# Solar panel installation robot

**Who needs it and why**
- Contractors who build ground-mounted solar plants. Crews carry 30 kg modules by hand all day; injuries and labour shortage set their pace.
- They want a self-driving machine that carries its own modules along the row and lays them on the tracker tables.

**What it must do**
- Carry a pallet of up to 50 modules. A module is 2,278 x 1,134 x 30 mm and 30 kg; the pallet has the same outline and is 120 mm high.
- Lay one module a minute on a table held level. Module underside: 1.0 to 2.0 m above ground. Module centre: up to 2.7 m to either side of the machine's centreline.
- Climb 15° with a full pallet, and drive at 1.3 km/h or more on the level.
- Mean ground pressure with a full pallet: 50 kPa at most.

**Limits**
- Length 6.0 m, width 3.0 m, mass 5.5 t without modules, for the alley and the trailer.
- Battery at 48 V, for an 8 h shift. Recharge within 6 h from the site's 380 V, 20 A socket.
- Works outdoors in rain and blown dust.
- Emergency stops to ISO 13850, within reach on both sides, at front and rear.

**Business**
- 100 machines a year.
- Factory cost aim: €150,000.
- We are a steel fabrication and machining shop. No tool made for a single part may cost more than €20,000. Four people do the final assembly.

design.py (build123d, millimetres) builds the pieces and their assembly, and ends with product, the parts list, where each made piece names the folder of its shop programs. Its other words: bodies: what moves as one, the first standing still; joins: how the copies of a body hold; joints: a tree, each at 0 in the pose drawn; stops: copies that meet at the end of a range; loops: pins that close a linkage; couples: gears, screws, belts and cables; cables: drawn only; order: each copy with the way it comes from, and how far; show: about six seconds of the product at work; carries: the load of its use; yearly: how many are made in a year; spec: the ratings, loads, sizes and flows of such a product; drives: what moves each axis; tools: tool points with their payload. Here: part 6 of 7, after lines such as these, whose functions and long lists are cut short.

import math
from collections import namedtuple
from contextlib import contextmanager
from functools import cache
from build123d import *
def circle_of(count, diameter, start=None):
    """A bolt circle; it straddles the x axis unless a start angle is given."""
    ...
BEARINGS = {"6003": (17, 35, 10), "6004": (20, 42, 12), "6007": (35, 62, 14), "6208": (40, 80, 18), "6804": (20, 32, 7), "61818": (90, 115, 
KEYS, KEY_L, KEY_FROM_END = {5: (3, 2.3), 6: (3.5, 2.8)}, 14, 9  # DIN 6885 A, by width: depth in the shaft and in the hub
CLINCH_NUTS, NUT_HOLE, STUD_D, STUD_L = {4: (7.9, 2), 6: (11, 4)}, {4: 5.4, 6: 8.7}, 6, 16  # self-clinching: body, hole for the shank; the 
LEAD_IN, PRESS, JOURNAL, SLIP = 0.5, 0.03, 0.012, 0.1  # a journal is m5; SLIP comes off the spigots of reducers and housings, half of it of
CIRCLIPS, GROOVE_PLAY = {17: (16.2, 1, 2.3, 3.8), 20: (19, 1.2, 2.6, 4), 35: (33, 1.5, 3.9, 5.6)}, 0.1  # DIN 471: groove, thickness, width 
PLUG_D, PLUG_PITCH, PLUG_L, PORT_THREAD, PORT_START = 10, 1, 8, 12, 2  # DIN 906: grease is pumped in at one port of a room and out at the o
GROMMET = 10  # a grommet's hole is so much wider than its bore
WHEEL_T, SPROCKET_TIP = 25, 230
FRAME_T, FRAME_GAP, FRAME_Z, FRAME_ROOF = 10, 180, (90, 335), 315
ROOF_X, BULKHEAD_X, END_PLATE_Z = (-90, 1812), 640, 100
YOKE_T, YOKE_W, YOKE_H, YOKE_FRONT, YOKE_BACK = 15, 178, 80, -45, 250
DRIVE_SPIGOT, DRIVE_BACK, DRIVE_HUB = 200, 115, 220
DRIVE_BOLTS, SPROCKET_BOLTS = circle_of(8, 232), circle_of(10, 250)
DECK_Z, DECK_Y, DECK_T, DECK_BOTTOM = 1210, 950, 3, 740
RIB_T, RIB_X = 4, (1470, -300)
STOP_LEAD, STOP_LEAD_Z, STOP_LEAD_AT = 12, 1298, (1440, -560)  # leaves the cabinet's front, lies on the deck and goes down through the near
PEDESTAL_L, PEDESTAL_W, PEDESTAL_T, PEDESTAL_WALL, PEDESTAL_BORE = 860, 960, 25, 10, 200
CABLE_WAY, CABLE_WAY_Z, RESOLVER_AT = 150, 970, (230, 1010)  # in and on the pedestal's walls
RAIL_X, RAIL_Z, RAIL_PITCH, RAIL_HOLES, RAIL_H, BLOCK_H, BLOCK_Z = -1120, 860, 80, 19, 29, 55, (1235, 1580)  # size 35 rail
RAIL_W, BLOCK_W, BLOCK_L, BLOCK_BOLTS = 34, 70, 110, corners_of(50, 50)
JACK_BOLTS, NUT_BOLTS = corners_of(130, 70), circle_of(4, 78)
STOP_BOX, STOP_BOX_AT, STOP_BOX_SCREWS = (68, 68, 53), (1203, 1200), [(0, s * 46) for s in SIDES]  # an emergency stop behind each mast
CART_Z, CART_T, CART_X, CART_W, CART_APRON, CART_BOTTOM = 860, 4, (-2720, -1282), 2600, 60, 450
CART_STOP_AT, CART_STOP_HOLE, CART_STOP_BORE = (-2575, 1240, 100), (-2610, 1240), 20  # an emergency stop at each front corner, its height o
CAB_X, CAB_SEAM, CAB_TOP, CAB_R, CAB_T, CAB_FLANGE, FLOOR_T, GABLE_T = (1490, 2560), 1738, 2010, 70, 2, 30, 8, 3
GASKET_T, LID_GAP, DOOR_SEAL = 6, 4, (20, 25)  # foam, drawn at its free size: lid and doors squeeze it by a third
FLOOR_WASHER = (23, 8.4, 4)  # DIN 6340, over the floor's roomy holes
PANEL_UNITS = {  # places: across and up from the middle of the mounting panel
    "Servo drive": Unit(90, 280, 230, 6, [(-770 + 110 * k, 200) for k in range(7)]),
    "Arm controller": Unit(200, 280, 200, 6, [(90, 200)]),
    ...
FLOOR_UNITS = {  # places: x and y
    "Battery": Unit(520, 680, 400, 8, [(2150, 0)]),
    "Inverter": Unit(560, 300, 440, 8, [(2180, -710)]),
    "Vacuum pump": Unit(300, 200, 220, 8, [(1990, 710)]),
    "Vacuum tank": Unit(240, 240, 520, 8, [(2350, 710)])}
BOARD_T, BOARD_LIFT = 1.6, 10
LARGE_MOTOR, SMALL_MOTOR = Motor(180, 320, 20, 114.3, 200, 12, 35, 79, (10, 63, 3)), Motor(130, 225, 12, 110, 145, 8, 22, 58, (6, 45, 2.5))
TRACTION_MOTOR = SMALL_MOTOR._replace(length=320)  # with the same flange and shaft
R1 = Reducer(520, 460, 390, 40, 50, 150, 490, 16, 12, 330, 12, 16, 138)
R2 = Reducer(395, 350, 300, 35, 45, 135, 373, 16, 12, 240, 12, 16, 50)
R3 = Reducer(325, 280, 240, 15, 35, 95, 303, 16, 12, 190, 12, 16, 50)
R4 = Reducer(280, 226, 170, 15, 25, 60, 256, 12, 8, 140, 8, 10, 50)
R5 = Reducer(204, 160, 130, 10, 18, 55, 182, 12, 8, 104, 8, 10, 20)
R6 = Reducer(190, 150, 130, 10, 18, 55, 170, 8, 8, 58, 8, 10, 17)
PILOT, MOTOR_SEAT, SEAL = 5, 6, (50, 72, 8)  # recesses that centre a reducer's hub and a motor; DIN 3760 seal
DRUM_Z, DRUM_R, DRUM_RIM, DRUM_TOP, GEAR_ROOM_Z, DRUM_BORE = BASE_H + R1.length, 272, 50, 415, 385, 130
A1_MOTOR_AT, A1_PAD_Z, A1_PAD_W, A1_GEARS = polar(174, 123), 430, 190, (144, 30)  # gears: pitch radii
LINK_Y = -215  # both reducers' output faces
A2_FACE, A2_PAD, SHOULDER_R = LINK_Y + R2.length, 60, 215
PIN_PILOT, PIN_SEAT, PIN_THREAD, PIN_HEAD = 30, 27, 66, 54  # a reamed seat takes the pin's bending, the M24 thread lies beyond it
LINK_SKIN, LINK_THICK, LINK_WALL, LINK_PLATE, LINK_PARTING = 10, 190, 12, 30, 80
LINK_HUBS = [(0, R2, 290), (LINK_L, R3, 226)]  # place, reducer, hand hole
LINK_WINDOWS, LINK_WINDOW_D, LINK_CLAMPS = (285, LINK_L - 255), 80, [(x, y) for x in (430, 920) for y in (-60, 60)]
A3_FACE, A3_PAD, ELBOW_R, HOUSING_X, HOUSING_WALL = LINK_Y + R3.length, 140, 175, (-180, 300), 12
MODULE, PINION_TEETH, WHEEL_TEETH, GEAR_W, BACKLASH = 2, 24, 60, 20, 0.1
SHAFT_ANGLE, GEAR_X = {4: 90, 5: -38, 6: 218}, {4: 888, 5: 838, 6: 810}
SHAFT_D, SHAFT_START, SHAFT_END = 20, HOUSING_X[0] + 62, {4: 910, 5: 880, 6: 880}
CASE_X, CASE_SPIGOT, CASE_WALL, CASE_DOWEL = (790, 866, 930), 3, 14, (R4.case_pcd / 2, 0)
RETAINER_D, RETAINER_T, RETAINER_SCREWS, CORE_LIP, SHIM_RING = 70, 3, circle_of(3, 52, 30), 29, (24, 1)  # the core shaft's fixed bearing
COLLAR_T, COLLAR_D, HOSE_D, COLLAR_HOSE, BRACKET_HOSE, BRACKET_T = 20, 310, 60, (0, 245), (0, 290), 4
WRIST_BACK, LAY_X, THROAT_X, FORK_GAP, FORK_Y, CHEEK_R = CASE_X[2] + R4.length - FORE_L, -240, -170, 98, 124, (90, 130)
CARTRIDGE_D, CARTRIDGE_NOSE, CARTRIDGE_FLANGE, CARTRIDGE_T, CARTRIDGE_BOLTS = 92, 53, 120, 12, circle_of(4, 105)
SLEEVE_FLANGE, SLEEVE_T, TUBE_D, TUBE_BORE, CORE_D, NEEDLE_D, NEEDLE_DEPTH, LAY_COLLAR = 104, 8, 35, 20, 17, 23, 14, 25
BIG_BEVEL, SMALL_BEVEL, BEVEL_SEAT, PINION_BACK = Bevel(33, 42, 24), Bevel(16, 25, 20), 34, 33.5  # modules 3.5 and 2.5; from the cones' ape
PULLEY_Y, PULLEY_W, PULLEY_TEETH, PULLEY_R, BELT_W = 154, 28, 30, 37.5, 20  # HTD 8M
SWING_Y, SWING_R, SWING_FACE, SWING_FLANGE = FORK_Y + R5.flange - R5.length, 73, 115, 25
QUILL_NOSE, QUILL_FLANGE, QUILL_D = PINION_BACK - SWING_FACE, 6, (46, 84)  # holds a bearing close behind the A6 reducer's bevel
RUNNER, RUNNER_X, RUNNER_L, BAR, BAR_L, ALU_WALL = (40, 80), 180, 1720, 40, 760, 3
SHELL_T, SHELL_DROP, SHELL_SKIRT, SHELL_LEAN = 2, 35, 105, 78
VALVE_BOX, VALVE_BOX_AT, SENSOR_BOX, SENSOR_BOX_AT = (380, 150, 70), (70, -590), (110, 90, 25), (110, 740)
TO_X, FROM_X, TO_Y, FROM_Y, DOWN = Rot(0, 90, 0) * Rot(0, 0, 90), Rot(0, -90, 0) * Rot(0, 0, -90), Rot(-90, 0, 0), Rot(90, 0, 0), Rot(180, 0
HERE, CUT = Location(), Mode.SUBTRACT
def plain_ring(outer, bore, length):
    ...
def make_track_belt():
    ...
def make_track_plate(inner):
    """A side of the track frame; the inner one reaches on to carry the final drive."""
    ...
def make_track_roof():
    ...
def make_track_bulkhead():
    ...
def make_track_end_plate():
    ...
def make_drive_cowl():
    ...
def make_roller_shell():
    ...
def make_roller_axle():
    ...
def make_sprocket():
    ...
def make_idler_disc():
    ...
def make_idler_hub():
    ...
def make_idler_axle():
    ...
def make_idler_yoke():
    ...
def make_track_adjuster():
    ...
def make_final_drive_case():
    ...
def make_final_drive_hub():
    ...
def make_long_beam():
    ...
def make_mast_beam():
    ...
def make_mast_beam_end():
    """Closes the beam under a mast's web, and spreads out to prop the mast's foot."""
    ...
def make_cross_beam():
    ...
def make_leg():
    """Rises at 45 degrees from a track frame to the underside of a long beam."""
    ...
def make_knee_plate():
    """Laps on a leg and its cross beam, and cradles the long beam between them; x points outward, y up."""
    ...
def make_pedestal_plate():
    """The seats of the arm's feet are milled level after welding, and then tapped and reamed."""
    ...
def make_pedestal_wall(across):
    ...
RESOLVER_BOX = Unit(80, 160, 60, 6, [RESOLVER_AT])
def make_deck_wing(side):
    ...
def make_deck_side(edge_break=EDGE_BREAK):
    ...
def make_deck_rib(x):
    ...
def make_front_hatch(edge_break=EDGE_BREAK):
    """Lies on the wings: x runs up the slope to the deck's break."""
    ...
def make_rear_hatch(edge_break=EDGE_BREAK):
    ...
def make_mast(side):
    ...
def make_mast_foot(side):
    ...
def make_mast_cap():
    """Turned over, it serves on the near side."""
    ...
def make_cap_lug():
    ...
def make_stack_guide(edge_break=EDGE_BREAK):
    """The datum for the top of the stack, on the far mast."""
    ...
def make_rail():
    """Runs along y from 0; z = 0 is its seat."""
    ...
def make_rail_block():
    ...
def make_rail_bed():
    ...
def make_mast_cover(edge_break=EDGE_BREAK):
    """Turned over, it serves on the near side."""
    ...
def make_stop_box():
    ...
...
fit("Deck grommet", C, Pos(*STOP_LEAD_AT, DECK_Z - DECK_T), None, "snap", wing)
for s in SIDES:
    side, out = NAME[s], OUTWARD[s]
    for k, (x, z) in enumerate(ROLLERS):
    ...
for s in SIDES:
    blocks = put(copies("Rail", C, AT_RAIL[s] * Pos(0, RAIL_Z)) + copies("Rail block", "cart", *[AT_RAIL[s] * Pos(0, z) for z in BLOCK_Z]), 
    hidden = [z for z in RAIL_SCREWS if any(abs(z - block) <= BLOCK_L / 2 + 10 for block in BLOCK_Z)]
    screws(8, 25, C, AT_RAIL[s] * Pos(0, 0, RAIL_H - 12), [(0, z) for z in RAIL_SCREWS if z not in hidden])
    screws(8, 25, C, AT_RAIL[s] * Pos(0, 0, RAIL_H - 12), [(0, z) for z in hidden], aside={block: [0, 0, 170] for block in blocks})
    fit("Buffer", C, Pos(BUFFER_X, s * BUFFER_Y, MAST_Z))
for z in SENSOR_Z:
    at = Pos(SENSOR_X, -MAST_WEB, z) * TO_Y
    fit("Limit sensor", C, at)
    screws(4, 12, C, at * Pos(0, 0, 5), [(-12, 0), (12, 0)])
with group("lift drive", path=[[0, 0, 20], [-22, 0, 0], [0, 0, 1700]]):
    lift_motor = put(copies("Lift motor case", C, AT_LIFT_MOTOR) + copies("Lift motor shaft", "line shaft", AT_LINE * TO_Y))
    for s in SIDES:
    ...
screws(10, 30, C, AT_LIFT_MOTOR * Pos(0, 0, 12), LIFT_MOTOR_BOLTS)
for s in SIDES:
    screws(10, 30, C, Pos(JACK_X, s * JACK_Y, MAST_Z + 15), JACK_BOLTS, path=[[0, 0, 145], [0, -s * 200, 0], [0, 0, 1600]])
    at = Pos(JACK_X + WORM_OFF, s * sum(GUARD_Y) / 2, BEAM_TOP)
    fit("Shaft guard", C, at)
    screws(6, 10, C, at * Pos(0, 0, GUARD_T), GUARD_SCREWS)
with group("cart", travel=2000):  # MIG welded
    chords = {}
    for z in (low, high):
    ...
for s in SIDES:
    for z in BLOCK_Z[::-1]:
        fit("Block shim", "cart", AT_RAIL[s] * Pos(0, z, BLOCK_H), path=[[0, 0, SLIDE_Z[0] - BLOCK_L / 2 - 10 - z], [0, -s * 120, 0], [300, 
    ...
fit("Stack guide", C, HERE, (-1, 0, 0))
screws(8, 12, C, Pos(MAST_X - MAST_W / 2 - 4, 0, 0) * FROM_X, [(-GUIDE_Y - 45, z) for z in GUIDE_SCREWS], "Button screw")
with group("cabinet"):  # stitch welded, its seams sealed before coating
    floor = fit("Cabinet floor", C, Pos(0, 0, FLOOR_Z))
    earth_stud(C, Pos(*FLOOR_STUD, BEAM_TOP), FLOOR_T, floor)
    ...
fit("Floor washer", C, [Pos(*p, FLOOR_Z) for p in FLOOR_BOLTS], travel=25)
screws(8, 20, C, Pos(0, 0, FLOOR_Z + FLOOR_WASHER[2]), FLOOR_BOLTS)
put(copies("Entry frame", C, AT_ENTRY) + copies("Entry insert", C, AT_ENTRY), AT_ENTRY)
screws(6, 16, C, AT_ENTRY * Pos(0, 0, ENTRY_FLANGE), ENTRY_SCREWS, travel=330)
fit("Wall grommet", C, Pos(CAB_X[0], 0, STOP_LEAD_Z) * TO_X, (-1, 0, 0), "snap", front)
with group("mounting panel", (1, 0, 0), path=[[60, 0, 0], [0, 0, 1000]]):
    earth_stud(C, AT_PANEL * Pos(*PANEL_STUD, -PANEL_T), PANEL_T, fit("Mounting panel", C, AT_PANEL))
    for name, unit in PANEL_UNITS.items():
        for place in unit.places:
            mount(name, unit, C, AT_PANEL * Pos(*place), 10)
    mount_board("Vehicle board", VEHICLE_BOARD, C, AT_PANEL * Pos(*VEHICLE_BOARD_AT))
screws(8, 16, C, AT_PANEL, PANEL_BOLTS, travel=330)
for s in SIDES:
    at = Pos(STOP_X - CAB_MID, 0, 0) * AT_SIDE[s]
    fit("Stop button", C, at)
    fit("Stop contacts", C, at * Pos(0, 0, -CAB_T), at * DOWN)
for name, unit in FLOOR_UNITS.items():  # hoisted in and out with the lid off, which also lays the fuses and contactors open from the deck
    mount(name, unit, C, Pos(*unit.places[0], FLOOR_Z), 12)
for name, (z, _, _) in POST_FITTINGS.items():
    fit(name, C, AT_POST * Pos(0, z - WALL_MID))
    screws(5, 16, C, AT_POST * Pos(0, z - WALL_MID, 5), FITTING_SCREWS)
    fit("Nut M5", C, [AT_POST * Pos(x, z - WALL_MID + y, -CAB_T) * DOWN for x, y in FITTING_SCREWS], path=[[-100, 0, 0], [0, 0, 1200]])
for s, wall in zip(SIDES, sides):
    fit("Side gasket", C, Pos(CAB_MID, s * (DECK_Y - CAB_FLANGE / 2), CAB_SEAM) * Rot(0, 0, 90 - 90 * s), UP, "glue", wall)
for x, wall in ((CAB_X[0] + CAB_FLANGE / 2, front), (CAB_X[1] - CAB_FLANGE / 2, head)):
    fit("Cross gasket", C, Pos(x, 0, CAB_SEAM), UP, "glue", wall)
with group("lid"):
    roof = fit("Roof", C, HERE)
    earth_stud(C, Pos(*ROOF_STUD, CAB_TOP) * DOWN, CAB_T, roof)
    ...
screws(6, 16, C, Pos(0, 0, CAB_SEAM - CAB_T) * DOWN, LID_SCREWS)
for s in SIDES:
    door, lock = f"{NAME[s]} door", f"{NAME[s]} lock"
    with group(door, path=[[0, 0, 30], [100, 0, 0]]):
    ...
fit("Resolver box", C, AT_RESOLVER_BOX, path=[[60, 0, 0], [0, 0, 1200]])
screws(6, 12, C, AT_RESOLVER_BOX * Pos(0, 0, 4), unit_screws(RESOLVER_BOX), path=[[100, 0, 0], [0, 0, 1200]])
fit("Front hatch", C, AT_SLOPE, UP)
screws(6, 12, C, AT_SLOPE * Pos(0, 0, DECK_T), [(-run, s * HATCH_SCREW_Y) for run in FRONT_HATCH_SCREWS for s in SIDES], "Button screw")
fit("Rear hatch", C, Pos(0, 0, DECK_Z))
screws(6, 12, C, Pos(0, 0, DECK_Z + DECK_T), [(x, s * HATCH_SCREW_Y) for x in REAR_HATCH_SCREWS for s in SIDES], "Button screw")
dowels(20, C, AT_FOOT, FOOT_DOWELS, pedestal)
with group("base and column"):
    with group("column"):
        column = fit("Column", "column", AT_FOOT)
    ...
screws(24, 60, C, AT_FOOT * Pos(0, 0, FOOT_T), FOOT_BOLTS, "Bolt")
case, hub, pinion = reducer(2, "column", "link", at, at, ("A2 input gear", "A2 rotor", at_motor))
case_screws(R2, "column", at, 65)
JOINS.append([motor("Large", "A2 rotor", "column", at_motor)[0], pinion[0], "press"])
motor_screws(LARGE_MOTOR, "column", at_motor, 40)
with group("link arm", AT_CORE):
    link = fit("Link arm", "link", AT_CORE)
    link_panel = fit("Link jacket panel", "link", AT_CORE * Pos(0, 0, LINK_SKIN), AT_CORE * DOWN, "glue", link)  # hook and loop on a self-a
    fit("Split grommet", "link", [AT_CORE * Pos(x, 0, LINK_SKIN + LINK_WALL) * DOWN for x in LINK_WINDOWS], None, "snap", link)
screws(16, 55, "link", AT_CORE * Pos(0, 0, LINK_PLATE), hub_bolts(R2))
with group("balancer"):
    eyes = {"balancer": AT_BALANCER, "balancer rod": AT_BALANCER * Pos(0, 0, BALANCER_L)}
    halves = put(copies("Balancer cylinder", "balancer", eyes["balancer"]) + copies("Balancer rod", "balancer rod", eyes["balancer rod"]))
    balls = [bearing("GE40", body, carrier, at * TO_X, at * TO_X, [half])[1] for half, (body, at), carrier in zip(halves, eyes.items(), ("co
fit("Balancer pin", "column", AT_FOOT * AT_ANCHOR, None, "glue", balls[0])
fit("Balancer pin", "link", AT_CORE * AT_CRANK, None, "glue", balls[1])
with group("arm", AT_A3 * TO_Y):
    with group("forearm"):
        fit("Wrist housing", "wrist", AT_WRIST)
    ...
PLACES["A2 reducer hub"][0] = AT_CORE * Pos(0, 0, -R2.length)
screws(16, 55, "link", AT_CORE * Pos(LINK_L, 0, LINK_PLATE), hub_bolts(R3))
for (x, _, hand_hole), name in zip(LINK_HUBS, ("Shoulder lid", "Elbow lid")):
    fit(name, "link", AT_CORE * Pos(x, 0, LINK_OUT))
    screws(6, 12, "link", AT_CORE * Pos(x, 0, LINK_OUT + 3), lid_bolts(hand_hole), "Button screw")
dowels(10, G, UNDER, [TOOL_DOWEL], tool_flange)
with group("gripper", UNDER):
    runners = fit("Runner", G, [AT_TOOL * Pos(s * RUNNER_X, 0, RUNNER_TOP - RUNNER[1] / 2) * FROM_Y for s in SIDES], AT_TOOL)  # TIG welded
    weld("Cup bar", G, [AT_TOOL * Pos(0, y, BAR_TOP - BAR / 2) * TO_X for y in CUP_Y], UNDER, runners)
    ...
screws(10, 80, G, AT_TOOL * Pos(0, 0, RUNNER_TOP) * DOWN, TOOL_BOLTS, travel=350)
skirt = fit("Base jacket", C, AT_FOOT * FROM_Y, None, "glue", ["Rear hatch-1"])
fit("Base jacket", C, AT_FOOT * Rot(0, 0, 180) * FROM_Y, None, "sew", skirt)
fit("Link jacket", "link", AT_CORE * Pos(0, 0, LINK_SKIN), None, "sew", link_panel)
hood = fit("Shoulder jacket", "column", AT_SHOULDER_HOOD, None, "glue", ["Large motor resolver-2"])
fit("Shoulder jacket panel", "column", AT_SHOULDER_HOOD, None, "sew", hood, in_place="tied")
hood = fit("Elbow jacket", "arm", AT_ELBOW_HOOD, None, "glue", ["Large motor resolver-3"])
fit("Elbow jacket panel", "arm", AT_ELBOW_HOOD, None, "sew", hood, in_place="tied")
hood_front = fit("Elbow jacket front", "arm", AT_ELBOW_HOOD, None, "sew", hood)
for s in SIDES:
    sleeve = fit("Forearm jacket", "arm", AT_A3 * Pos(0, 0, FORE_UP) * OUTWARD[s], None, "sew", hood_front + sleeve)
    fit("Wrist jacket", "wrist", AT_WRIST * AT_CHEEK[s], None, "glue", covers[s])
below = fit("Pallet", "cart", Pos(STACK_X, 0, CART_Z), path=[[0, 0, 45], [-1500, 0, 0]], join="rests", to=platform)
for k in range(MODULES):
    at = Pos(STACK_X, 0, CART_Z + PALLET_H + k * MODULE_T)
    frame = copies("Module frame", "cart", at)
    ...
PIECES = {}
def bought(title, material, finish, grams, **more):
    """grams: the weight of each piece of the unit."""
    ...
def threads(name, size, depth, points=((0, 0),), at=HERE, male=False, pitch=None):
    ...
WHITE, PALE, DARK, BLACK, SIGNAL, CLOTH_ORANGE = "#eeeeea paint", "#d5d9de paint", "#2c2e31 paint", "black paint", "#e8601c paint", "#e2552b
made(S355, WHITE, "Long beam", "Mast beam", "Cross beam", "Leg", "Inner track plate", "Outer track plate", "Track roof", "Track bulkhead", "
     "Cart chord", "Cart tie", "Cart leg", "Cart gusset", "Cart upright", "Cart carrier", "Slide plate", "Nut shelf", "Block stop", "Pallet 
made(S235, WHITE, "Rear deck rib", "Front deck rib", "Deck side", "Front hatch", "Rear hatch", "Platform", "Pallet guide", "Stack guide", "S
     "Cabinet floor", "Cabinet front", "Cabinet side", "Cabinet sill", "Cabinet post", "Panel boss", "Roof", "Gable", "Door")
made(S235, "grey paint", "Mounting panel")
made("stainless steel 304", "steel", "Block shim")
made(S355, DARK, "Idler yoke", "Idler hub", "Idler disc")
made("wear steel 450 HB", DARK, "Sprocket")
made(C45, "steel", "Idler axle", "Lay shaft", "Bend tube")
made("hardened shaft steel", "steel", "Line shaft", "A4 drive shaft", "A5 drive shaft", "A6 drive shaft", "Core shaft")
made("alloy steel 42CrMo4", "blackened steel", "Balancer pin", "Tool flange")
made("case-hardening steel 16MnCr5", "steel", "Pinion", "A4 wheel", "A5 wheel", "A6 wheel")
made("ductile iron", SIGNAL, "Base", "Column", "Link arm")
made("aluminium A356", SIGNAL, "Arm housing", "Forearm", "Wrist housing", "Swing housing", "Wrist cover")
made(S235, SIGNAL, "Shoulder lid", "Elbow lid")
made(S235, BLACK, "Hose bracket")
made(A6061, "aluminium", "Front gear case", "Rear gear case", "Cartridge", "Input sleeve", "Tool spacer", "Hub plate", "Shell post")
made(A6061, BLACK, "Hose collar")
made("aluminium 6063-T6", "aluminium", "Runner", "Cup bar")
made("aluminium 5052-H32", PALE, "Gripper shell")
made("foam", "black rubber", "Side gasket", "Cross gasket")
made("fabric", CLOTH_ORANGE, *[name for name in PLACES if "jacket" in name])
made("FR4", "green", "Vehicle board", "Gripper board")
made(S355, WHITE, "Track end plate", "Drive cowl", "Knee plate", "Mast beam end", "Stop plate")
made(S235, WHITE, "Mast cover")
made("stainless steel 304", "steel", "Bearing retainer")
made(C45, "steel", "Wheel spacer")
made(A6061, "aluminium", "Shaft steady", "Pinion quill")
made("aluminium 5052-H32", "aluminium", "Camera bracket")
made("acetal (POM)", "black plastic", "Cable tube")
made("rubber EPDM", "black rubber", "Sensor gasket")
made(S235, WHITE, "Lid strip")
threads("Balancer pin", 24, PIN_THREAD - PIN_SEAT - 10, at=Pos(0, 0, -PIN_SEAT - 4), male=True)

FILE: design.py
for name, at in (("Column", AT_ANCHOR), ("Link arm", AT_CRANK)):
    threads(name, 24, PIN_THREAD - PIN_SEAT, at=at * Pos(0, 0, -PIN_SEAT))

PIECES.update({name: {"bought": title} for name, title in SCREWS.items()})
PIECES.update({"Dowel": {"bought": "ISO2338 10x24"}, "Base dowel": {"bought": "ISO2338 20x40"}, "Earth stud": {"bought": "STUD M6x16"}, **{f"Nut M{size}": {"bought": f"ISO4032 M{size}"} for size in (5, 6)},
               **{f"Clinch nut M{size}": {"bought": f"CLINCH M{size}"} for size in CLINCH_NUTS}})
for size, grams in (("6003", 40), ("6004", 70), ("6007", 155), ("6208", 370), ("6804", 18), ("61818", 280)):
    bought(f"sealed ball bearing {size}-2RS", "steel", "steel", {f"Bearing {size} outer ring": 0.6 * grams, f"Bearing {size} inner ring": 0.4 * grams})
bought("drawn cup needle bearing HK1712", "steel", "steel", {"Needle bearing": 12})
for width, grams in ((5, 2.5), (6, 3.6)):
    bought(f"parallel key DIN 6885 A {width} x {width} x {KEY_L}", "steel", "steel", {f"Key {width}": grams})
bought("support washer DIN 988 40 x 50 x 3", "steel", "steel", {"Support washer": 17})
bought("hardened washer DIN 6340 8.4 x 23 x 4", "steel", "zinc steel", {"Floor washer": 11})
bought("shaft seal DIN 3760 50 x 72 x 8 FKM", "rubber FKM", "black rubber", {"Shaft seal": 25})
for size, grams in ((17, 0.8), (20, 1.3), (35, 4)):
    groove, thickness = CIRCLIPS[size][:2]
    bought(f"shaft circlip DIN 471 {size} x {thickness}, groove {groove} x {thickness + GROOVE_PLAY:g}", "spring steel", "blackened steel", {f"Circlip {size}": grams}, flexible=True)
bought("shim rings DIN 988 17 x 24, a pack of 1 mm", "steel", "steel", {"Shim ring": 2})
bought("taper screw plug DIN906 M10x1, steel, hexagon socket 5", "steel", "blackened steel", {"Grease plug": 4})
threads("Grease plug", PLUG_D, PLUG_L, male=True, pitch=PLUG_PITCH)

bought("rubber track belt 400 x 72.5 x 76 with steel cords", "rubber", "black rubber", {"Track belt": 190000})
bought("sealed track roller 150 with two treads, oil filled", "steel", DARK, {"Roller axle": 2400, "Roller shell": 11000})
bought("track adjuster with grease cylinder and recoil spring", "steel", DARK, {"Track adjuster": 14000})  # drawn as one piece, at its set length
bought("planetary gearbox, final drive 165:1, 3.6 kNm", "steel", DARK, {"Final drive case": 21000, "Final drive hub": 33000, "Final drive pinion": 1800})
for face in (HERE, DOWN):
    threads("Roller axle", 16, 30, at=face * Pos(0, 0, FRAME_GAP / 2))
threads("Track adjuster", 16, 30, at=DOWN)
threads("Track adjuster", 16, 30, at=Pos(0, 0, BULKHEAD_X - YOKE_BACK))
threads("Final drive case", 8, 18, motor_bolts(SMALL_MOTOR), Pos(0, 0, -DRIVE_BACK) * DOWN)
threads("Final drive case", 12, 20, DRIVE_BOLTS, Pos(0, 0, -FRAME_GAP / 2) * DOWN)
threads("Final drive hub", 12, 25, SPROCKET_BOLTS, Pos(0, 0, -WHEEL_T / 2))
for kind, title, grams in (("Traction", "48 V 5 kW 16 Nm, peak 36, 3000 rpm,", 23000), ("Large", "400 V 5.5 kW 35 Nm standing, peak 90, 4500 rpm,", 32000), ("Wrist", "400 V 2.5 kW 10 Nm standing, peak 25, 4500 rpm,", 12000)):
    bought(f"servo motor {title} with 24 V brake, resolver and thermistor", "steel", BLACK, {f"{kind} motor {part}": share * grams for part, share in (("stator", 0.55), ("rotor", 0.27), ("brake", 0.14), ("resolver", 0.04))})

bought("profile rail and carriages 35, 1520 long, 49.5 kN", "steel", "steel", {"Rail": 9600, "Rail block": 1450})
bought("ball screw jack with worm gearbox 6:1, 40 x 10, 25 kN, with wipers and safety nut", "steel", "steel", {"Jack case": 9000, "Jack worm": 600, "Jack screw": 14000, "Jack nut": 1850})
bought("geared servo motor 400 V 2.2 kW 22 Nm with brake, resolver and two shaft ends", "steel", BLACK, {"Lift motor case": 24800, "Lift motor shaft": 1170})
bought("clamp coupling 20, 42 x 65", "steel", "blackened steel", {"Coupling": 540})
bought("backlash-free jaw coupling 40 x 66 with clamp hubs 22 and 20", "aluminium", "aluminium", {"Motor coupling": 160})
bought("flanged bush 20 x 23 x 11.5", "bronze", "bronze", {"Screw bush": 14})
bought("rubber buffer 40 x 30 with M10 stud", "rubber", "black rubber", {"Buffer": 60})
bought("flat inductive limit sensor 24 V, range 4 mm", "plastic", "yellow plastic", {"Limit sensor": 20})
threads("Rail block", 8, 13, BLOCK_BOLTS, Pos(0, 0, BLOCK_H))
threads("Jack nut", 8, 16, NUT_BOLTS)
threads("Buffer", 10, 10, male=True)

for name, title, grams in (("Battery", "lithium iron phosphate battery 48 V 400 Ah with its own fuse, protection and thermistors", 200000), ("Inverter", "inverter 48 V to 400 V three-phase 15 kVA with residual current breaker", 75000),
                           ("Vacuum pump", "vacuum pump 24 V 250 W with enable input", 9000), ("Vacuum tank", "vacuum tank 20 l with filter and check valve", 9000), ("Servo drive", "servo drive 400 V 32 A, 64 A peak, with braking resistor, brake output and safe torque off", 4500),
                           ("Arm controller", "motion and safety controller 24 V 60 W", 6000), ("Vision computer", "vision computer 24 V 60 W", 3000), ("Radio", "RTK receiver and radio router 24 V 10 W", 700),
                           ("Traction controller", "traction controller 48 V 160 A, 250 A peak, with brake output", 2800), ("Converter", "converter 48 V to 24 V 1 kW", 2200), ("Contactor", "contactor 48 V 500 A, 24 V coil, with mirror contact", 550),
                           ("Precharge relay", "precharge relay 48 V 20 A, 24 V coil", 90), ("Precharge resistor", "precharge resistor 10 ohm 100 W", 120),
                           ("Fuse", "fuse 400 A 80 V in its holder", 350), ("Charger", "charger 380 V to 48 V 100 A, 5.5 kW, with breaker and output fuse", 14000), ("Resolver box", "resolver converter 24 V 5 W", 600),
                           ("Traction fuse", "fuse 150 A 80 V in its holder", 150), ("Converter fuse", "fuse 32 A 80 V in its holder", 140), ("Fuse block", "fuse block 24 V, eight ways of 2 to 20 A", 220),
                           ("Vacuum manifold", "vacuum manifold 24 V with two valves, check valves and switch", 1300)):
    bought(title, "steel", "grey paint", {name: grams})
bought("earth bar, sixteen ways", "brass", "brass", {"Earth bar": 350})
bought("charging inlet 380 V 32 A", "plastic", "red plastic", {"Charging inlet": 300})
bought("battery main switch 48 V 500 A", "plastic", "black plastic", {"Main switch": 450})
bought("beacon with sounder 24 V 5 W", "plastic", "orange plastic", {"Beacon": 250})
bought("emergency stop button 22 mm, two channels, 24 V", "plastic", "red plastic", {"Stop button": 35, "Stop contacts": 40})
bought("stop button's box 68 x 68 with two break contacts and glands", "plastic", "yellow plastic", {"Stop box": 140})
bought("reset button 24 V on its flange", "plastic", "blue plastic", {"Reset button": 110})
bought("fan 24 V 12 W, 120 x 38", "plastic", "black plastic", {"Fan": 330})
bought("weld-on bullet hinge 80", "steel", WHITE, {"Hinge pin half": 55, "Hinge socket half": 35})
bought("quarter-turn cabinet lock", "zinc", "black paint", {"Lock case": 220, "Lock cam": 110})
bought("split cable entry 120, IP65, with strain relief and gasket", "plastic", "black plastic", {"Entry frame": 220, "Entry insert": 210})
PIECES["Entry insert"].update(material="rubber EPDM", finish="grey rubber")
bought("rubber grommet 22 for a 2 mm wall", "rubber EPDM", "black rubber", {"Wall grommet": 4})
bought("rubber grommet 22 for a 3 mm wall", "rubber EPDM", "black rubber", {"Deck grommet": 5})
bought("rubber grommet 30 for a 4 mm wall", "rubber EPDM", "black rubber", {"Platform grommet": 7})
bought("ribbed rubber hose grip 60", "rubber EPDM", "black rubber", {"Hose grip": 16})
bought("swivel grommet for corrugated hose 60", "rubber EPDM", "black rubber", {"Hose swivel": 14})
bought("rubber grommet 150", "rubber EPDM", "black rubber", {"Pedestal grommet": 55})
bought("split rubber grommet 80", "rubber EPDM", "black rubber", {"Split grommet": 30})
bought("self-adhesive soft foam door seal 20 x 25", "foam", "black rubber", {"Door seal": 200})
bought("rain hood 300 x 200 with filter mat and gasket", "steel", WHITE, {"Rain hood": 1300})
bought("steel spacer 6.4 x 12 x 4", "steel", WHITE, {"Gasket stop": 3})
bought("sealed cover 120 x 90 x 45 with four cable membranes", "plastic", "grey plastic", {"Board cover": 110})
bought("hexagon standoff M3 x 10, male and female", "brass", "brass", {"Standoff": 2})
bought("lidar 24 V 15 W", "aluminium", PALE, {"Lidar": 900, "Lidar band": 60})
bought("satellite and radio antenna 5 V", "plastic", WHITE, {"Antenna": 350, "Antenna band": 20})
for name in ("Lidar", "Antenna"):
    PIECES[f"{name} band"]["finish"] = "black plastic"
    threads(name, 6, 12, circle_of(2, 50, 0), DOWN)
threads("Stop button", 22, 14, male=True, pitch=1)
threads("Stop contacts", 22, 14, pitch=1)
threads("Stop box", 22, 16, at=Pos(0, 0, STOP_BOX[2]), pitch=1)
threads("Fan", 4, 14, FAN_SCREWS)
threads("Standoff", 3, 5, male=True)
threads("Standoff", 3, 7, at=Pos(0, 0, BOARD_LIFT))

for axis, size, title, grams, inputs in ((1, R1, "hollow cycloidal reducer 197:1, 4.9 kNm", 145000, {"A1 centre gear": 14000, "A1 pinion": 1100}), (2, R2, "cycloidal reducer 235:1, 7 kNm", 102000, {"A2 input gear": 3300}),
                                         (3, R3, "cycloidal reducer 220:1, 4.9 kNm", 57000, {"A3 input gear": 4400}), (4, R4, "hollow cycloidal reducer 55:1, 1.1 kNm", 22000, {"A4 reducer input": 500}),
                                         (5, R5, "cycloidal reducer 55:1, 1.1 kNm", 10000, {"A5 reducer input": 200}), (6, R6, "cycloidal reducer 47:1, 0.78 kNm", 9000, {"A6 reducer input": 250})):
    bought(title, "steel", "blackened steel", {f"A{axis} reducer case": 0.42 * grams, f"A{axis} reducer hub": 0.58 * grams, **inputs})
    if size not in (R4, R5):
        threads(f"A{axis} reducer hub", size.hub_m, 1.8 * size.hub_m, hub_bolts(size), Pos(0, 0, size.length))
bought("sleeve seal 130 with an axial lip", "rubber NBR", "black rubber", {"Lip sleeve": 75})
bought("sealing plug 9", "rubber NBR", "black rubber", {"Sealing plug": 1})
for name, cone, bore, grams in (("A5 bevel pinion", BIG_BEVEL, TUBE_D, 470), ("A5 bevel gear", BIG_BEVEL, SHAFT_D, 540), ("A6 bevel pinion", SMALL_BEVEL, CORE_D, 145), ("A6 bevel gear", SMALL_BEVEL, SHAFT_D, 265)):
    bought(f"hardened and ground mitre gear, module {2 * cone.heel / cone.teeth}, {cone.teeth} teeth, bore {bore}", "steel", "steel", {name: grams})
bought("timing pulley HTD 30-8M-20 with taper clamp bush", "steel", "blackened steel", {"Pulley": 880})
bought("high-torque timing belt 720-8M-20", "rubber", "black rubber", {"Wrist belt": 80})
bought("eccentric tension roller 40 x 24, throw 7, on sealed needle bearings", "steel", "steel", {"Tensioner sleeve": 240, "Tension roller": 90})
bought("hydropneumatic balancer cylinder 80 x 312, 25 kN", "steel", BLACK, {"Balancer cylinder": 27000, "Balancer rod": 5000})
bought("sealed spherical plain bearing ISO 12240-1 GE 40, 40 x 62 x 28, lined with PTFE fabric", "steel", "steel", {"Bearing GE40 outer ring": 160, "Bearing GE40 inner ring": 160})

bought("spring plunger M20 with G1/4 port", "aluminium", "aluminium", {"Cup stem": 180})  # its 25 mm of sprung travel is not drawn
bought("thin nut ISO 4035 M20", "steel", "zinc steel", {"Stem nut": 35})
bought("flat suction cup 125, G1/4", "silicone", "#3c4048 rubber", {"Suction cup": 190})
bought("3D camera 24 V 20 W", "aluminium", DARK, {"Camera": 2200})
bought("camera supply and network switch 24 V 10 W", "aluminium", PALE, {"Camera power box": 2400})
bought("tilt sensor 24 V 1 W", "aluminium", DARK, {"Tilt sensor": 350})
threads("Cup stem", 20, 22, at=Pos(0, 0, BAR + 22), male=True)
threads("Stem nut", 20, 10, at=Pos(0, 0, 10))
threads("Cup stem", 13.16, 12, at=Pos(0, 0, -STEM_END) * DOWN, pitch=1.337)  # G1/4
threads("Suction cup", 13.16, 10, at=Pos(0, 0, 10), male=True, pitch=1.337)
threads("Camera", 6, 12, CAMERA_SCREWS)
threads("Camera power box", 6, 12, box_screws(VALVE_BOX), DOWN)
threads("Tilt sensor", 6, 12, box_screws(SENSOR_BOX), DOWN)
bought("wooden module pallet", "pine", "pine", {"Pallet": 28000}, prop=True)
bought("photovoltaic module 2278 x 1134 x 30", "aluminium", "#e2e0da paint", {"Module frame": 3500, "Module seal": 300, "Module glass": 26200, "Module corner": 6}, prop=True)
PIECES["Module seal"].update(material="silicone", finish="black rubber")
PIECES["Module glass"].update(material="glass", finish="#151a28 plastic")
PIECES["Module corner"].update(material="card", finish="#9a7458 paint")


def placed(shape, name):
    return [at * shape for at in PLACES[name]]


if __name__ == "__main__":
    assembly = Compound(children=[
        *placed(make_long_beam(), "Long beam"),  # Long beam
        *placed(make_mast_beam(), "Mast beam"),  # Mast beam
        *placed(make_mast_beam_end(), "Mast beam end"),  # Mast beam end
        *placed(make_cross_beam(), "Cross beam"),  # Cross beam
        *placed(make_leg(), "Leg"),  # Leg
        *placed(make_knee_plate(), "Knee plate"),  # Knee plate
        *placed(make_track_plate(True), "Inner track plate"),  # Inner track plate
        *placed(make_track_plate(False), "Outer track plate"),  # Outer track plate
        *placed(make_track_roof(), "Track roof"),  # Track roof
        *placed(make_track_bulkhead(), "Track bulkhead"),  # Track bulkhead
        *placed(make_track_end_plate(), "Track end plate"),  # Track end plate
        *placed(make_drive_cowl(), "Drive cowl"),  # Drive cowl
        *placed(make_pedestal_wall(False), "Pedestal side"),  # Pedestal side
        *placed(make_pedestal_wall(True), "Pedestal end"),  # Pedestal end
        *placed(make_pedestal_plate(), "Pedestal plate"),  # Pedestal plate
        *placed(make_deck_rib(RIB_X[0]), "Rear deck rib"),  # Rear deck rib
        *placed(make_deck_rib(RIB_X[1]), "Front deck rib"),  # Front deck rib
        *placed(make_deck_wing(1), "Far deck wing"),  # Far deck wing
        *placed(make_clinch_nut(6), "Clinch nut M6"),  # Clinch nut M6
        *placed(make_deck_side(), "Deck side"),  # Deck side
        *placed(make_mast_foot(1), "Far mast foot"),  # Far mast foot
        *placed(make_mast(1), "Far mast"),  # Far mast
        *placed(make_rail_bed(), "Rail bed"),  # Rail bed
        *placed(make_cap_lug(), "Cap lug"),  # Cap lug
        *placed(make_deck_wing(-1), "Near deck wing"),  # Near deck wing
        *placed(make_mast_foot(-1), "Near mast foot"),  # Near mast foot
        *placed(make_mast(-1), "Near mast"),  # Near mast
        *placed(make_lift_motor_seat(), "Lift motor seat"),  # Lift motor seat
        *placed(make_grommet(CABLE_WAY, PEDESTAL_WALL), "Pedestal grommet"),  # Pedestal grommet
        *placed(make_grommet(STOP_LEAD + GROMMET, DECK_T), "Deck grommet"),  # Deck grommet
        *placed(make_roller_axle(), "Roller axle"),  # Roller axle
        *placed(make_roller_shell(), "Roller shell"),  # Roller shell
        *placed(make_idler_yoke(), "Idler yoke"),  # Idler yoke
        *placed(make_track_adjuster(), "Track adjuster"),  # Track adjuster
        *placed(make_idler_hub(), "Idler hub"),  # Idler hub
        *placed(make_idler_disc(), "Idler disc"),  # Idler disc
        *placed(make_bearing_ring("6208", True), "Bearing 6208 outer ring"),  # Bearing 6208 outer ring
        *placed(make_bearing_ring("6208", False), "Bearing 6208 inner ring"),  # Bearing 6208 inner ring
        *placed(plain_ring(50, 40, 3), "Support washer"),  # Support washer
        *placed(make_idler_axle(), "Idler axle"),  # Idler axle
        *placed(make_final_drive_case(), "Final drive case"),  # Final drive case
        *placed(make_final_drive_hub(), "Final drive hub"),  # Final drive hub
        *placed(make_input_gear(SMALL_MOTOR, 40, DRIVE_BACK + 100), "Final drive pinion"),  # Final drive pinion
        *placed(make_sprocket(), "Sprocket"),  # Sprocket
        *placed(make_motor_stator(TRACTION_MOTOR), "Traction motor stator"),  # Traction motor stator
        *placed(make_motor_rotor(TRACTION_MOTOR), "Traction motor rotor"),  # Traction motor rotor
        *placed(make_motor_brake(TRACTION_MOTOR), "Traction motor brake"),  # Traction motor brake
        *placed(make_motor_resolver(TRACTION_MOTOR), "Traction motor resolver"),  # Traction motor resolver
        *placed(make_track_belt(), "Track belt"),  # Track belt
        *placed(make_rail(), "Rail"),  # Rail
        *placed(make_rail_block(), "Rail block"),  # Rail block
        *placed(make_buffer(), "Buffer"),  # Buffer
        *placed(make_limit_sensor(), "Limit sensor"),  # Limit sensor
        *placed(make_lift_motor_case(), "Lift motor case"),  # Lift motor case
        *placed(make_lift_motor_shaft(), "Lift motor shaft"),  # Lift motor shaft
        *placed(make_coupling(42, 65), "Coupling"),  # Coupling
        *placed(make_line_shaft(), "Line shaft"),  # Line shaft
        *placed(make_jack_case(), "Jack case"),  # Jack case
        *placed(make_jack_worm(), "Jack worm"),  # Jack worm
        *placed(make_jack_screw(), "Jack screw"),  # Jack screw
        *placed(make_jack_nut(), "Jack nut"),  # Jack nut
        *placed(make_shaft_guard(), "Shaft guard"),  # Shaft guard
        *placed(make_cart_chord(), "Cart chord"),  # Cart chord
        *placed(make_cart_tie(), "Cart tie"),  # Cart tie
        *placed(make_cart_leg(), "Cart leg"),  # Cart leg
        *placed(make_cart_gusset(), "Cart gusset"),  # Cart gusset
        *placed(make_platform(), "Platform"),  # Platform
        *placed(make_pallet_guide(), "Pallet guide"),  # Pallet guide
        *placed(make_pallet_stop(), "Pallet stop"),  # Pallet stop
        *placed(make_stop_plate(), "Stop plate"),  # Stop plate
        *placed(make_grommet(CART_STOP_BORE + GROMMET, CART_T), "Platform grommet"),  # Platform grommet
        *placed(make_cart_upright(), "Cart upright"),  # Cart upright
        *placed(make_cart_carrier(), "Cart carrier"),  # Cart carrier
        *placed(make_slide_plate(), "Slide plate"),  # Slide plate
        *placed(make_block_stop(), "Block stop"),  # Block stop
        *placed(make_nut_shelf(), "Nut shelf"),  # Nut shelf
        *placed(make_block_shim(), "Block shim"),  # Block shim
        *placed(make_mast_cap(), "Mast cap"),  # Mast cap
        *placed(make_screw_bush(), "Screw bush"),  # Screw bush
        *placed(make_stack_guide(), "Stack guide"),  # Stack guide
        *placed(make_mast_cover(), "Mast cover"),  # Mast cover
        *placed(make_stop_box(), "Stop box"),  # Stop box
        *placed(make_cabinet_floor(), "Cabinet floor"),  # Cabinet floor
        *placed(plain_ring(*FLOOR_WASHER), "Floor washer"),  # Floor washer
        *placed(make_earth_stud(), "Earth stud"),  # Earth stud
        *placed(make_nut(6, 10, 5.2), "Nut M6"),  # Nut M6
        *placed(make_cabinet_front(), "Cabinet front"),  # Cabinet front
        *placed(make_panel_boss(), "Panel boss"),  # Panel boss
        *placed(make_cabinet_sill(), "Cabinet sill"),  # Cabinet sill
        *placed(make_cabinet_post(), "Cabinet post"),  # Cabinet post
        *placed(make_cabinet_side(), "Cabinet side"),  # Cabinet side
        *placed(make_hinge_half(False), "Hinge pin half"),  # Hinge pin half
        *placed(make_entry_frame(), "Entry frame"),  # Entry frame
        *placed(make_entry_insert(), "Entry insert"),  # Entry insert
        *placed(make_grommet(STOP_LEAD + GROMMET, CAB_T), "Wall grommet"),  # Wall grommet
        *placed(make_mounting_panel(), "Mounting panel"),  # Mounting panel
        *placed(make_unit(PANEL_UNITS["Servo drive"]), "Servo drive"),  # Servo drive
        *placed(make_unit(PANEL_UNITS["Arm controller"]), "Arm controller"),  # Arm controller
        *placed(make_unit(PANEL_UNITS["Vision computer"]), "Vision computer"),  # Vision computer
        *placed(make_unit(PANEL_UNITS["Radio"]), "Radio"),  # Radio
        *placed(make_unit(PANEL_UNITS["Traction controller"]), "Traction controller"),  # Traction controller
        *placed(make_unit(PANEL_UNITS["Converter"]), "Converter"),  # Converter
        *placed(make_unit(PANEL_UNITS["Converter fuse"]), "Converter fuse"),  # Converter fuse
        *placed(make_unit(PANEL_UNITS["Traction fuse"]), "Traction fuse"),  # Traction fuse
        *placed(make_unit(PANEL_UNITS["Fuse block"]), "Fuse block"),  # Fuse block
        *placed(make_unit(PANEL_UNITS["Contactor"]), "Contactor"),  # Contactor
        *placed(make_unit(PANEL_UNITS["Precharge relay"]), "Precharge relay"),  # Precharge relay
        *placed(make_unit(PANEL_UNITS["Precharge resistor"]), "Precharge resistor"),  # Precharge resistor
        *placed(make_unit(PANEL_UNITS["Fuse"]), "Fuse"),  # Fuse
        *placed(make_unit(PANEL_UNITS["Earth bar"]), "Earth bar"),  # Earth bar
        *placed(make_unit(PANEL_UNITS["Charger"]), "Charger"),  # Charger
        *placed(make_standoff(), "Standoff"),  # Standoff
        *placed(make_vehicle_board(), "Vehicle board"),  # Vehicle board
        *placed(make_stop_button(), "Stop button"),  # Stop button
        *placed(make_stop_contacts(), "Stop contacts"),  # Stop contacts
        *placed(make_unit(FLOOR_UNITS["Battery"]), "Battery"),  # Battery
        *placed(make_unit(FLOOR_UNITS["Inverter"]), "Inverter"),  # Inverter
        *placed(make_unit(FLOOR_UNITS["Vacuum pump"]), "Vacuum pump"),  # Vacuum pump
        *placed(make_unit(FLOOR_UNITS["Vacuum tank"], True), "Vacuum tank"),  # Vacuum tank
        *placed(make_post_fitting("Charging inlet"), "Charging inlet"),  # Charging inlet
        *placed(make_nut(5, 8, 4.7), "Nut M5"),  # Nut M5
        *placed(make_post_fitting("Main switch"), "Main switch"),  # Main switch
        *placed(make_post_fitting("Reset button"), "Reset button"),  # Reset button
        *placed(make_post_fitting("Beacon"), "Beacon"),  # Beacon
        *placed(make_gasket(True), "Side gasket"),  # Side gasket
        *placed(make_gasket(False), "Cross gasket"),  # Cross gasket
        *placed(make_roof(), "Roof"),  # Roof
        *placed(make_lid_strip(), "Lid strip"),  # Lid strip
        *placed(make_gable(), "Gable"),  # Gable
        *placed(plain_ring(12, 6.4, LID_GAP), "Gasket stop"),  # Gasket stop
        *placed(make_sensor_gasket(), "Sensor gasket"),  # Sensor gasket
        *placed(make_roof_sensor(*LIDAR), "Lidar"),  # Lidar
        *placed(make_sensor_band(*LIDAR), "Lidar band"),  # Lidar band
        *placed(make_roof_sensor(*ANTENNA), "Antenna"),  # Antenna
        *placed(make_sensor_band(*ANTENNA), "Antenna band"),  # Antenna band
        *placed(make_door(), "Door"),  # Door
        *placed(make_hinge_half(True), "Hinge socket half"),  # Hinge socket half
        *placed(make_clinch_nut(4), "Clinch nut M4"),  # Clinch nut M4
        *placed(make_door_seal(), "Door seal"),  # Door seal
        *placed(make_fan(), "Fan"),  # Fan
        *placed(make_rain_hood(), "Rain hood"),  # Rain hood
        *placed(make_lock_case(), "Lock case"),  # Lock case
        *placed(make_lock_cam(), "Lock cam"),  # Lock cam
        *placed(make_unit(RESOLVER_BOX), "Resolver box"),  # Resolver box
        *placed(make_front_hatch(), "Front hatch"),  # Front hatch
        *placed(make_rear_hatch(), "Rear hatch"),  # Rear hatch
        *placed(make_column(), "Column"),  # Column
        *placed(make_lip_sleeve(), "Lip sleeve"),  # Lip sleeve
        *placed(make_reducer_case(R1), "A1 reducer case"),  # A1 reducer case
        *placed(make_reducer_hub(R1), "A1 reducer hub"),  # A1 reducer hub
        *placed(make_centre_gear(), "A1 centre gear"),  # A1 centre gear
        *placed(make_input_gear(LARGE_MOTOR, 2 * A1_GEARS[1] - 0.6, A1_PAD_Z - DRUM_Z - R1.depth - 0.3), "A1 pinion"),  # A1 pinion
        *placed(make_motor_stator(LARGE_MOTOR), "Large motor stator"),  # Large motor stator
        *placed(make_motor_rotor(LARGE_MOTOR), "Large motor rotor"),  # Large motor rotor
        *placed(make_motor_brake(LARGE_MOTOR), "Large motor brake"),  # Large motor brake
        *placed(make_motor_resolver(LARGE_MOTOR), "Large motor resolver"),  # Large motor resolver
        *placed(make_base(), "Base"),  # Base
        *placed(make_cable_tube(), "Cable tube"),  # Cable tube
        *placed(make_reducer_case(R2), "A2 reducer case"),  # A2 reducer case
        *placed(make_reducer_hub(R2), "A2 reducer hub"),  # A2 reducer hub
        *placed(make_input_gear(LARGE_MOTOR, R2.bore, A2_PAD - LINK_Y - 16), "A2 input gear"),  # A2 input gear
        *placed(make_link_arm(), "Link arm"),  # Link arm
        *placed(make_hood_panel("link"), "Link jacket panel"),  # Link jacket panel
        *placed(make_grommet(LINK_WINDOW_D, LINK_WALL), "Split grommet"),  # Split grommet
        *placed(make_balancer_cylinder(), "Balancer cylinder"),  # Balancer cylinder
        *placed(make_balancer_rod(), "Balancer rod"),  # Balancer rod
        *placed(make_eye_bearing_ring(True), "Bearing GE40 outer ring"),  # Bearing GE40 outer ring
        *placed(make_eye_bearing_ring(False), "Bearing GE40 inner ring"),  # Bearing GE40 inner ring
        *placed(make_balancer_pin(), "Balancer pin"),  # Balancer pin
        *placed(make_wrist_housing(), "Wrist housing"),  # Wrist housing
        *placed(make_bend_tube(), "Bend tube"),  # Bend tube
        *placed(plain_ring(NEEDLE_D + PRESS, CORE_D + 0.04, 12), "Needle bearing"),  # Needle bearing

        *placed(make_input_sleeve(), "Input sleeve"),  # Input sleeve
        *placed(make_bearing_ring("6007", True), "Bearing 6007 outer ring"),  # Bearing 6007 outer ring
        *placed(make_bearing_ring("6007", False), "Bearing 6007 inner ring"),  # Bearing 6007 inner ring
        *placed(make_key(6), "Key 6"),  # Key 6
        *placed(make_bevel(BIG_BEVEL, TUBE_D, 0, CARTRIDGE_NOSE), "A5 bevel pinion"),  # A5 bevel pinion
        *placed(make_core_shaft(), "Core shaft"),  # Core shaft
        *placed(make_key(5), "Key 5"),  # Key 5
        *placed(make_bevel(SMALL_BEVEL, CORE_D, SMALL_BEVEL.toe + 1, PINION_BACK), "A6 bevel pinion"),  # A6 bevel pinion
        *placed(make_swing_housing(), "Swing housing"),  # Swing housing
        *placed(make_bearing_ring("61818", True), "Bearing 61818 outer ring"),  # Bearing 61818 outer ring
        *placed(make_bearing_ring("61818", False), "Bearing 61818 inner ring"),  # Bearing 61818 inner ring
        *placed(make_reducer_case(R6), "A6 reducer case"),  # A6 reducer case
        *placed(make_reducer_hub(R6), "A6 reducer hub"),  # A6 reducer hub
        *placed(make_input_shaft(R6, SMALL_BEVEL.toe + 1 - SWING_FACE, QUILL_NOSE + BEARINGS["6003"][2]), "A6 reducer input"),  # A6 reducer input
        *placed(make_pinion_quill(), "Pinion quill"),  # Pinion quill
        *placed(make_tool_flange(), "Tool flange"),  # Tool flange
        *placed(make_reducer_case(R5), "A5 reducer case"),  # A5 reducer case
        *placed(make_reducer_hub(R5), "A5 reducer hub"),  # A5 reducer hub
        *placed(make_input_shaft(R5, FORK_Y + R5.flange - PULLEY_Y - PULLEY_W), "A5 reducer input"),  # A5 reducer input
        *placed(make_cartridge(), "Cartridge"),  # Cartridge
        *placed(make_lay_shaft(), "Lay shaft"),  # Lay shaft
        *placed(make_bearing_ring("6004", True), "Bearing 6004 outer ring"),  # Bearing 6004 outer ring
        *placed(make_bearing_ring("6004", False), "Bearing 6004 inner ring"),  # Bearing 6004 inner ring
        *placed(make_bevel(BIG_BEVEL, SHAFT_D, BEVEL_SEAT, CARTRIDGE_NOSE), "A5 bevel gear"),  # A5 bevel gear
        *placed(make_bevel(SMALL_BEVEL, SHAFT_D, BEVEL_SEAT, CARTRIDGE_NOSE), "A6 bevel gear"),  # A6 bevel gear
        *placed(make_sealing_plug(), "Sealing plug"),  # Sealing plug
        *placed(make_pulley(), "Pulley"),  # Pulley
        *placed(make_wrist_belt(), "Wrist belt"),  # Wrist belt
        *placed(make_tensioner_sleeve(), "Tensioner sleeve"),  # Tensioner sleeve
        *placed(make_tension_roller(), "Tension roller"),  # Tension roller
        *placed(make_wrist_cover(), "Wrist cover"),  # Wrist cover
        *placed(make_hose_collar(), "Hose collar"),  # Hose collar
        *placed(make_reducer_case(R4), "A4 reducer case"),  # A4 reducer case
        *placed(make_reducer_hub(R4), "A4 reducer hub"),  # A4 reducer hub
        *placed(make_input_shaft(R4, GEAR_X[4] + GEAR_W / 2 - KEY_FROM_END - CASE_X[2], GEAR_X[4] + GEAR_W - CASE_X[2], 40), "A4 reducer input"),  # A4 reducer input
        *placed(make_gear(WHEEL_TEETH, GEAR_BORE[4]), "A4 wheel"),  # A4 wheel
        *placed(make_gear_case(1), "Front gear case"),  # Front gear case
        *placed(make_drive_shaft(4), "A4 drive shaft"),  # A4 drive shaft
        *placed(make_gear(PINION_TEETH, SHAFT_D), "Pinion"),  # Pinion
        *placed(make_gear(WHEEL_TEETH, GEAR_BORE[5], 0), "A5 wheel"),  # A5 wheel
        *placed(make_drive_shaft(5), "A5 drive shaft"),  # A5 drive shaft
        *placed(make_gear(WHEEL_TEETH, GEAR_BORE[6], 0), "A6 wheel"),  # A6 wheel
        *placed(plain_ring(SHIM_RING[0], CORE_D, SHIM_RING[1]), "Shim ring"),  # Shim ring
        *placed(plain_ring(*CORE_SPACER), "Wheel spacer"),  # Wheel spacer
        *placed(make_drive_shaft(6), "A6 drive shaft"),  # A6 drive shaft
        *placed(make_gear_case(0), "Rear gear case"),  # Rear gear case
        *placed(make_bearing_retainer(), "Bearing retainer"),  # Bearing retainer
        *placed(make_bearing_ring("6003", True), "Bearing 6003 outer ring"),  # Bearing 6003 outer ring
        *placed(make_bearing_ring("6003", False), "Bearing 6003 inner ring"),  # Bearing 6003 inner ring
        *placed(make_forearm(), "Forearm"),  # Forearm
        *placed(make_shaft_steady(), "Shaft steady"),  # Shaft steady
        *placed(make_bearing_ring("6804", True), "Bearing 6804 outer ring"),  # Bearing 6804 outer ring
        *placed(make_bearing_ring("6804", False), "Bearing 6804 inner ring"),  # Bearing 6804 inner ring
        *placed(make_arm_housing(), "Arm housing"),  # Arm housing
        *placed(plain_ring(SEAL[1], SEAL[0], SEAL[2]), "Shaft seal"),  # Shaft seal
        *placed(make_reducer_case(R3), "A3 reducer case"),  # A3 reducer case
        *placed(make_reducer_hub(R3), "A3 reducer hub"),  # A3 reducer hub
        *placed(make_input_gear(LARGE_MOTOR, R3.bore, A3_PAD - LINK_Y - 16), "A3 input gear"),  # A3 input gear
        *placed(make_hose_bracket(), "Hose bracket"),  # Hose bracket
        *placed(make_grommet(HOSE_D + GROMMET, BRACKET_T), "Hose grip"),  # Hose grip
        *placed(make_motor_stator(SMALL_MOTOR), "Wrist motor stator"),  # Wrist motor stator
        *placed(make_motor_rotor(SMALL_MOTOR), "Wrist motor rotor"),  # Wrist motor rotor
        *placed(make_motor_brake(SMALL_MOTOR), "Wrist motor brake"),  # Wrist motor brake
        *placed(make_motor_resolver(SMALL_MOTOR), "Wrist motor resolver"),  # Wrist motor resolver
        *placed(make_coupling(40, 66, SMALL_MOTOR), "Motor coupling"),  # Motor coupling
        *placed(make_hand_hole_lid(LINK_HUBS[0][2]), "Shoulder lid"),  # Shoulder lid
        *placed(make_hand_hole_lid(LINK_HUBS[1][2]), "Elbow lid"),  # Elbow lid
        *placed(make_dowel(10), "Dowel"),  # Dowel
        *placed(make_dowel(20), "Base dowel"),  # Base dowel
        *placed(make_circlip(17), "Circlip 17"),  # Circlip 17
        *placed(make_circlip(20), "Circlip 20"),  # Circlip 20
        *placed(make_circlip(35), "Circlip 35"),  # Circlip 35
        *placed(make_grease_plug(), "Grease plug"),  # Grease plug
        *placed(make_runner(), "Runner"),  # Runner
        *placed(make_cup_bar(), "Cup bar"),  # Cup bar
        *placed(make_hub_plate(), "Hub plate"),  # Hub plate
        *placed(make_shell_post(), "Shell post"),  # Shell post
        *placed(make_cup_stem(), "Cup stem"),  # Cup stem
        *placed(make_nut(20, 30, 10), "Stem nut"),  # Stem nut
        *placed(make_cup(), "Suction cup"),  # Suction cup
        *placed(make_unit(MANIFOLD), "Vacuum manifold"),  # Vacuum manifold
        *placed(make_gripper_board(), "Gripper board"),  # Gripper board
        *placed(make_board_cover(), "Board cover"),  # Board cover
        *placed(make_gripper_shell(), "Gripper shell"),  # Gripper shell
        *placed(make_grommet(HOSE_D + GROMMET, SHELL_T), "Hose swivel"),  # Hose swivel
        *placed(make_top_box(VALVE_BOX), "Camera power box"),  # Camera power box
        *placed(make_top_box(SENSOR_BOX), "Tilt sensor"),  # Tilt sensor
        *placed(make_camera(), "Camera"),  # Camera
        *placed(make_camera_bracket(), "Camera bracket"),  # Camera bracket
        *placed(make_tool_spacer(), "Tool spacer"),  # Tool spacer
        *placed(make_hood("base"), "Base jacket"),  # Base jacket
        *placed(make_hood("link"), "Link jacket"),  # Link jacket
        *placed(make_hood("shoulder"), "Shoulder jacket"),  # Shoulder jacket
        *placed(make_hood_panel("shoulder"), "Shoulder jacket panel"),  # Shoulder jacket panel
        *placed(make_hood("elbow"), "Elbow jacket"),  # Elbow jacket
        *placed(make_hood_panel("elbow"), "Elbow jacket panel"),  # Elbow jacket panel
        *placed(make_hood_front(), "Elbow jacket front"),  # Elbow jacket front
        *placed(make_hood("forearm"), "Forearm jacket"),  # Forearm jacket
        *placed(make_hood("wrist"), "Wrist jacket"),  # Wrist jacket
        *placed(make_pallet(), "Pallet"),  # Pallet
        *placed(make_module_frame(), "Module frame"),  # Module frame
        *placed(make_module_seal(), "Module seal"),  # Module seal
        *placed(make_module_glass(), "Module glass"),  # Module glass
        *placed(make_module_corner(), "Module corner"),  # Module corner
        *placed(make_screw(16, 35, "Bolt"), "Bolt M16x35"),  # Bolt M16x35
        *placed(make_screw(16, 40, "Bolt"), "Bolt M16x40"),  # Bolt M16x40
        *placed(make_screw(12, 30, "Bolt"), "Bolt M12x30"),  # Bolt M12x30
        *placed(make_screw(12, 45, "Screw"), "Screw M12x45"),  # Screw M12x45
        *placed(make_screw(8, 25, "Screw"), "Screw M8x25"),  # Screw M8x25
        *placed(make_screw(4, 12, "Screw"), "Screw M4x12"),  # Screw M4x12
        *placed(make_screw(10, 30, "Screw"), "Screw M10x30"),  # Screw M10x30
        *placed(make_screw(6, 10, "Screw"), "Screw M6x10"),  # Screw M6x10
        *placed(make_screw(8, 30, "Screw"), "Screw M8x30"),  # Screw M8x30
        *placed(make_screw(8, 35, "Screw"), "Screw M8x35"),  # Screw M8x35
        *placed(make_screw(10, 30, "Button screw"), "Button screw M10x30"),  # Button screw M10x30
        *placed(make_screw(8, 12, "Button screw"), "Button screw M8x12"),  # Button screw M8x12
        *placed(make_screw(8, 16, "Screw"), "Screw M8x16"),  # Screw M8x16
        *placed(make_screw(8, 20, "Screw"), "Screw M8x20"),  # Screw M8x20
        *placed(make_screw(3, 6, "Screw"), "Screw M3x6"),  # Screw M3x6
        *placed(make_screw(8, 12, "Screw"), "Screw M8x12"),  # Screw M8x12
        *placed(make_screw(5, 16, "Screw"), "Screw M5x16"),  # Screw M5x16
        *placed(make_screw(6, 16, "Screw"), "Screw M6x16"),  # Screw M6x16
        *placed(make_screw(4, 8, "Screw"), "Screw M4x8"),  # Screw M4x8
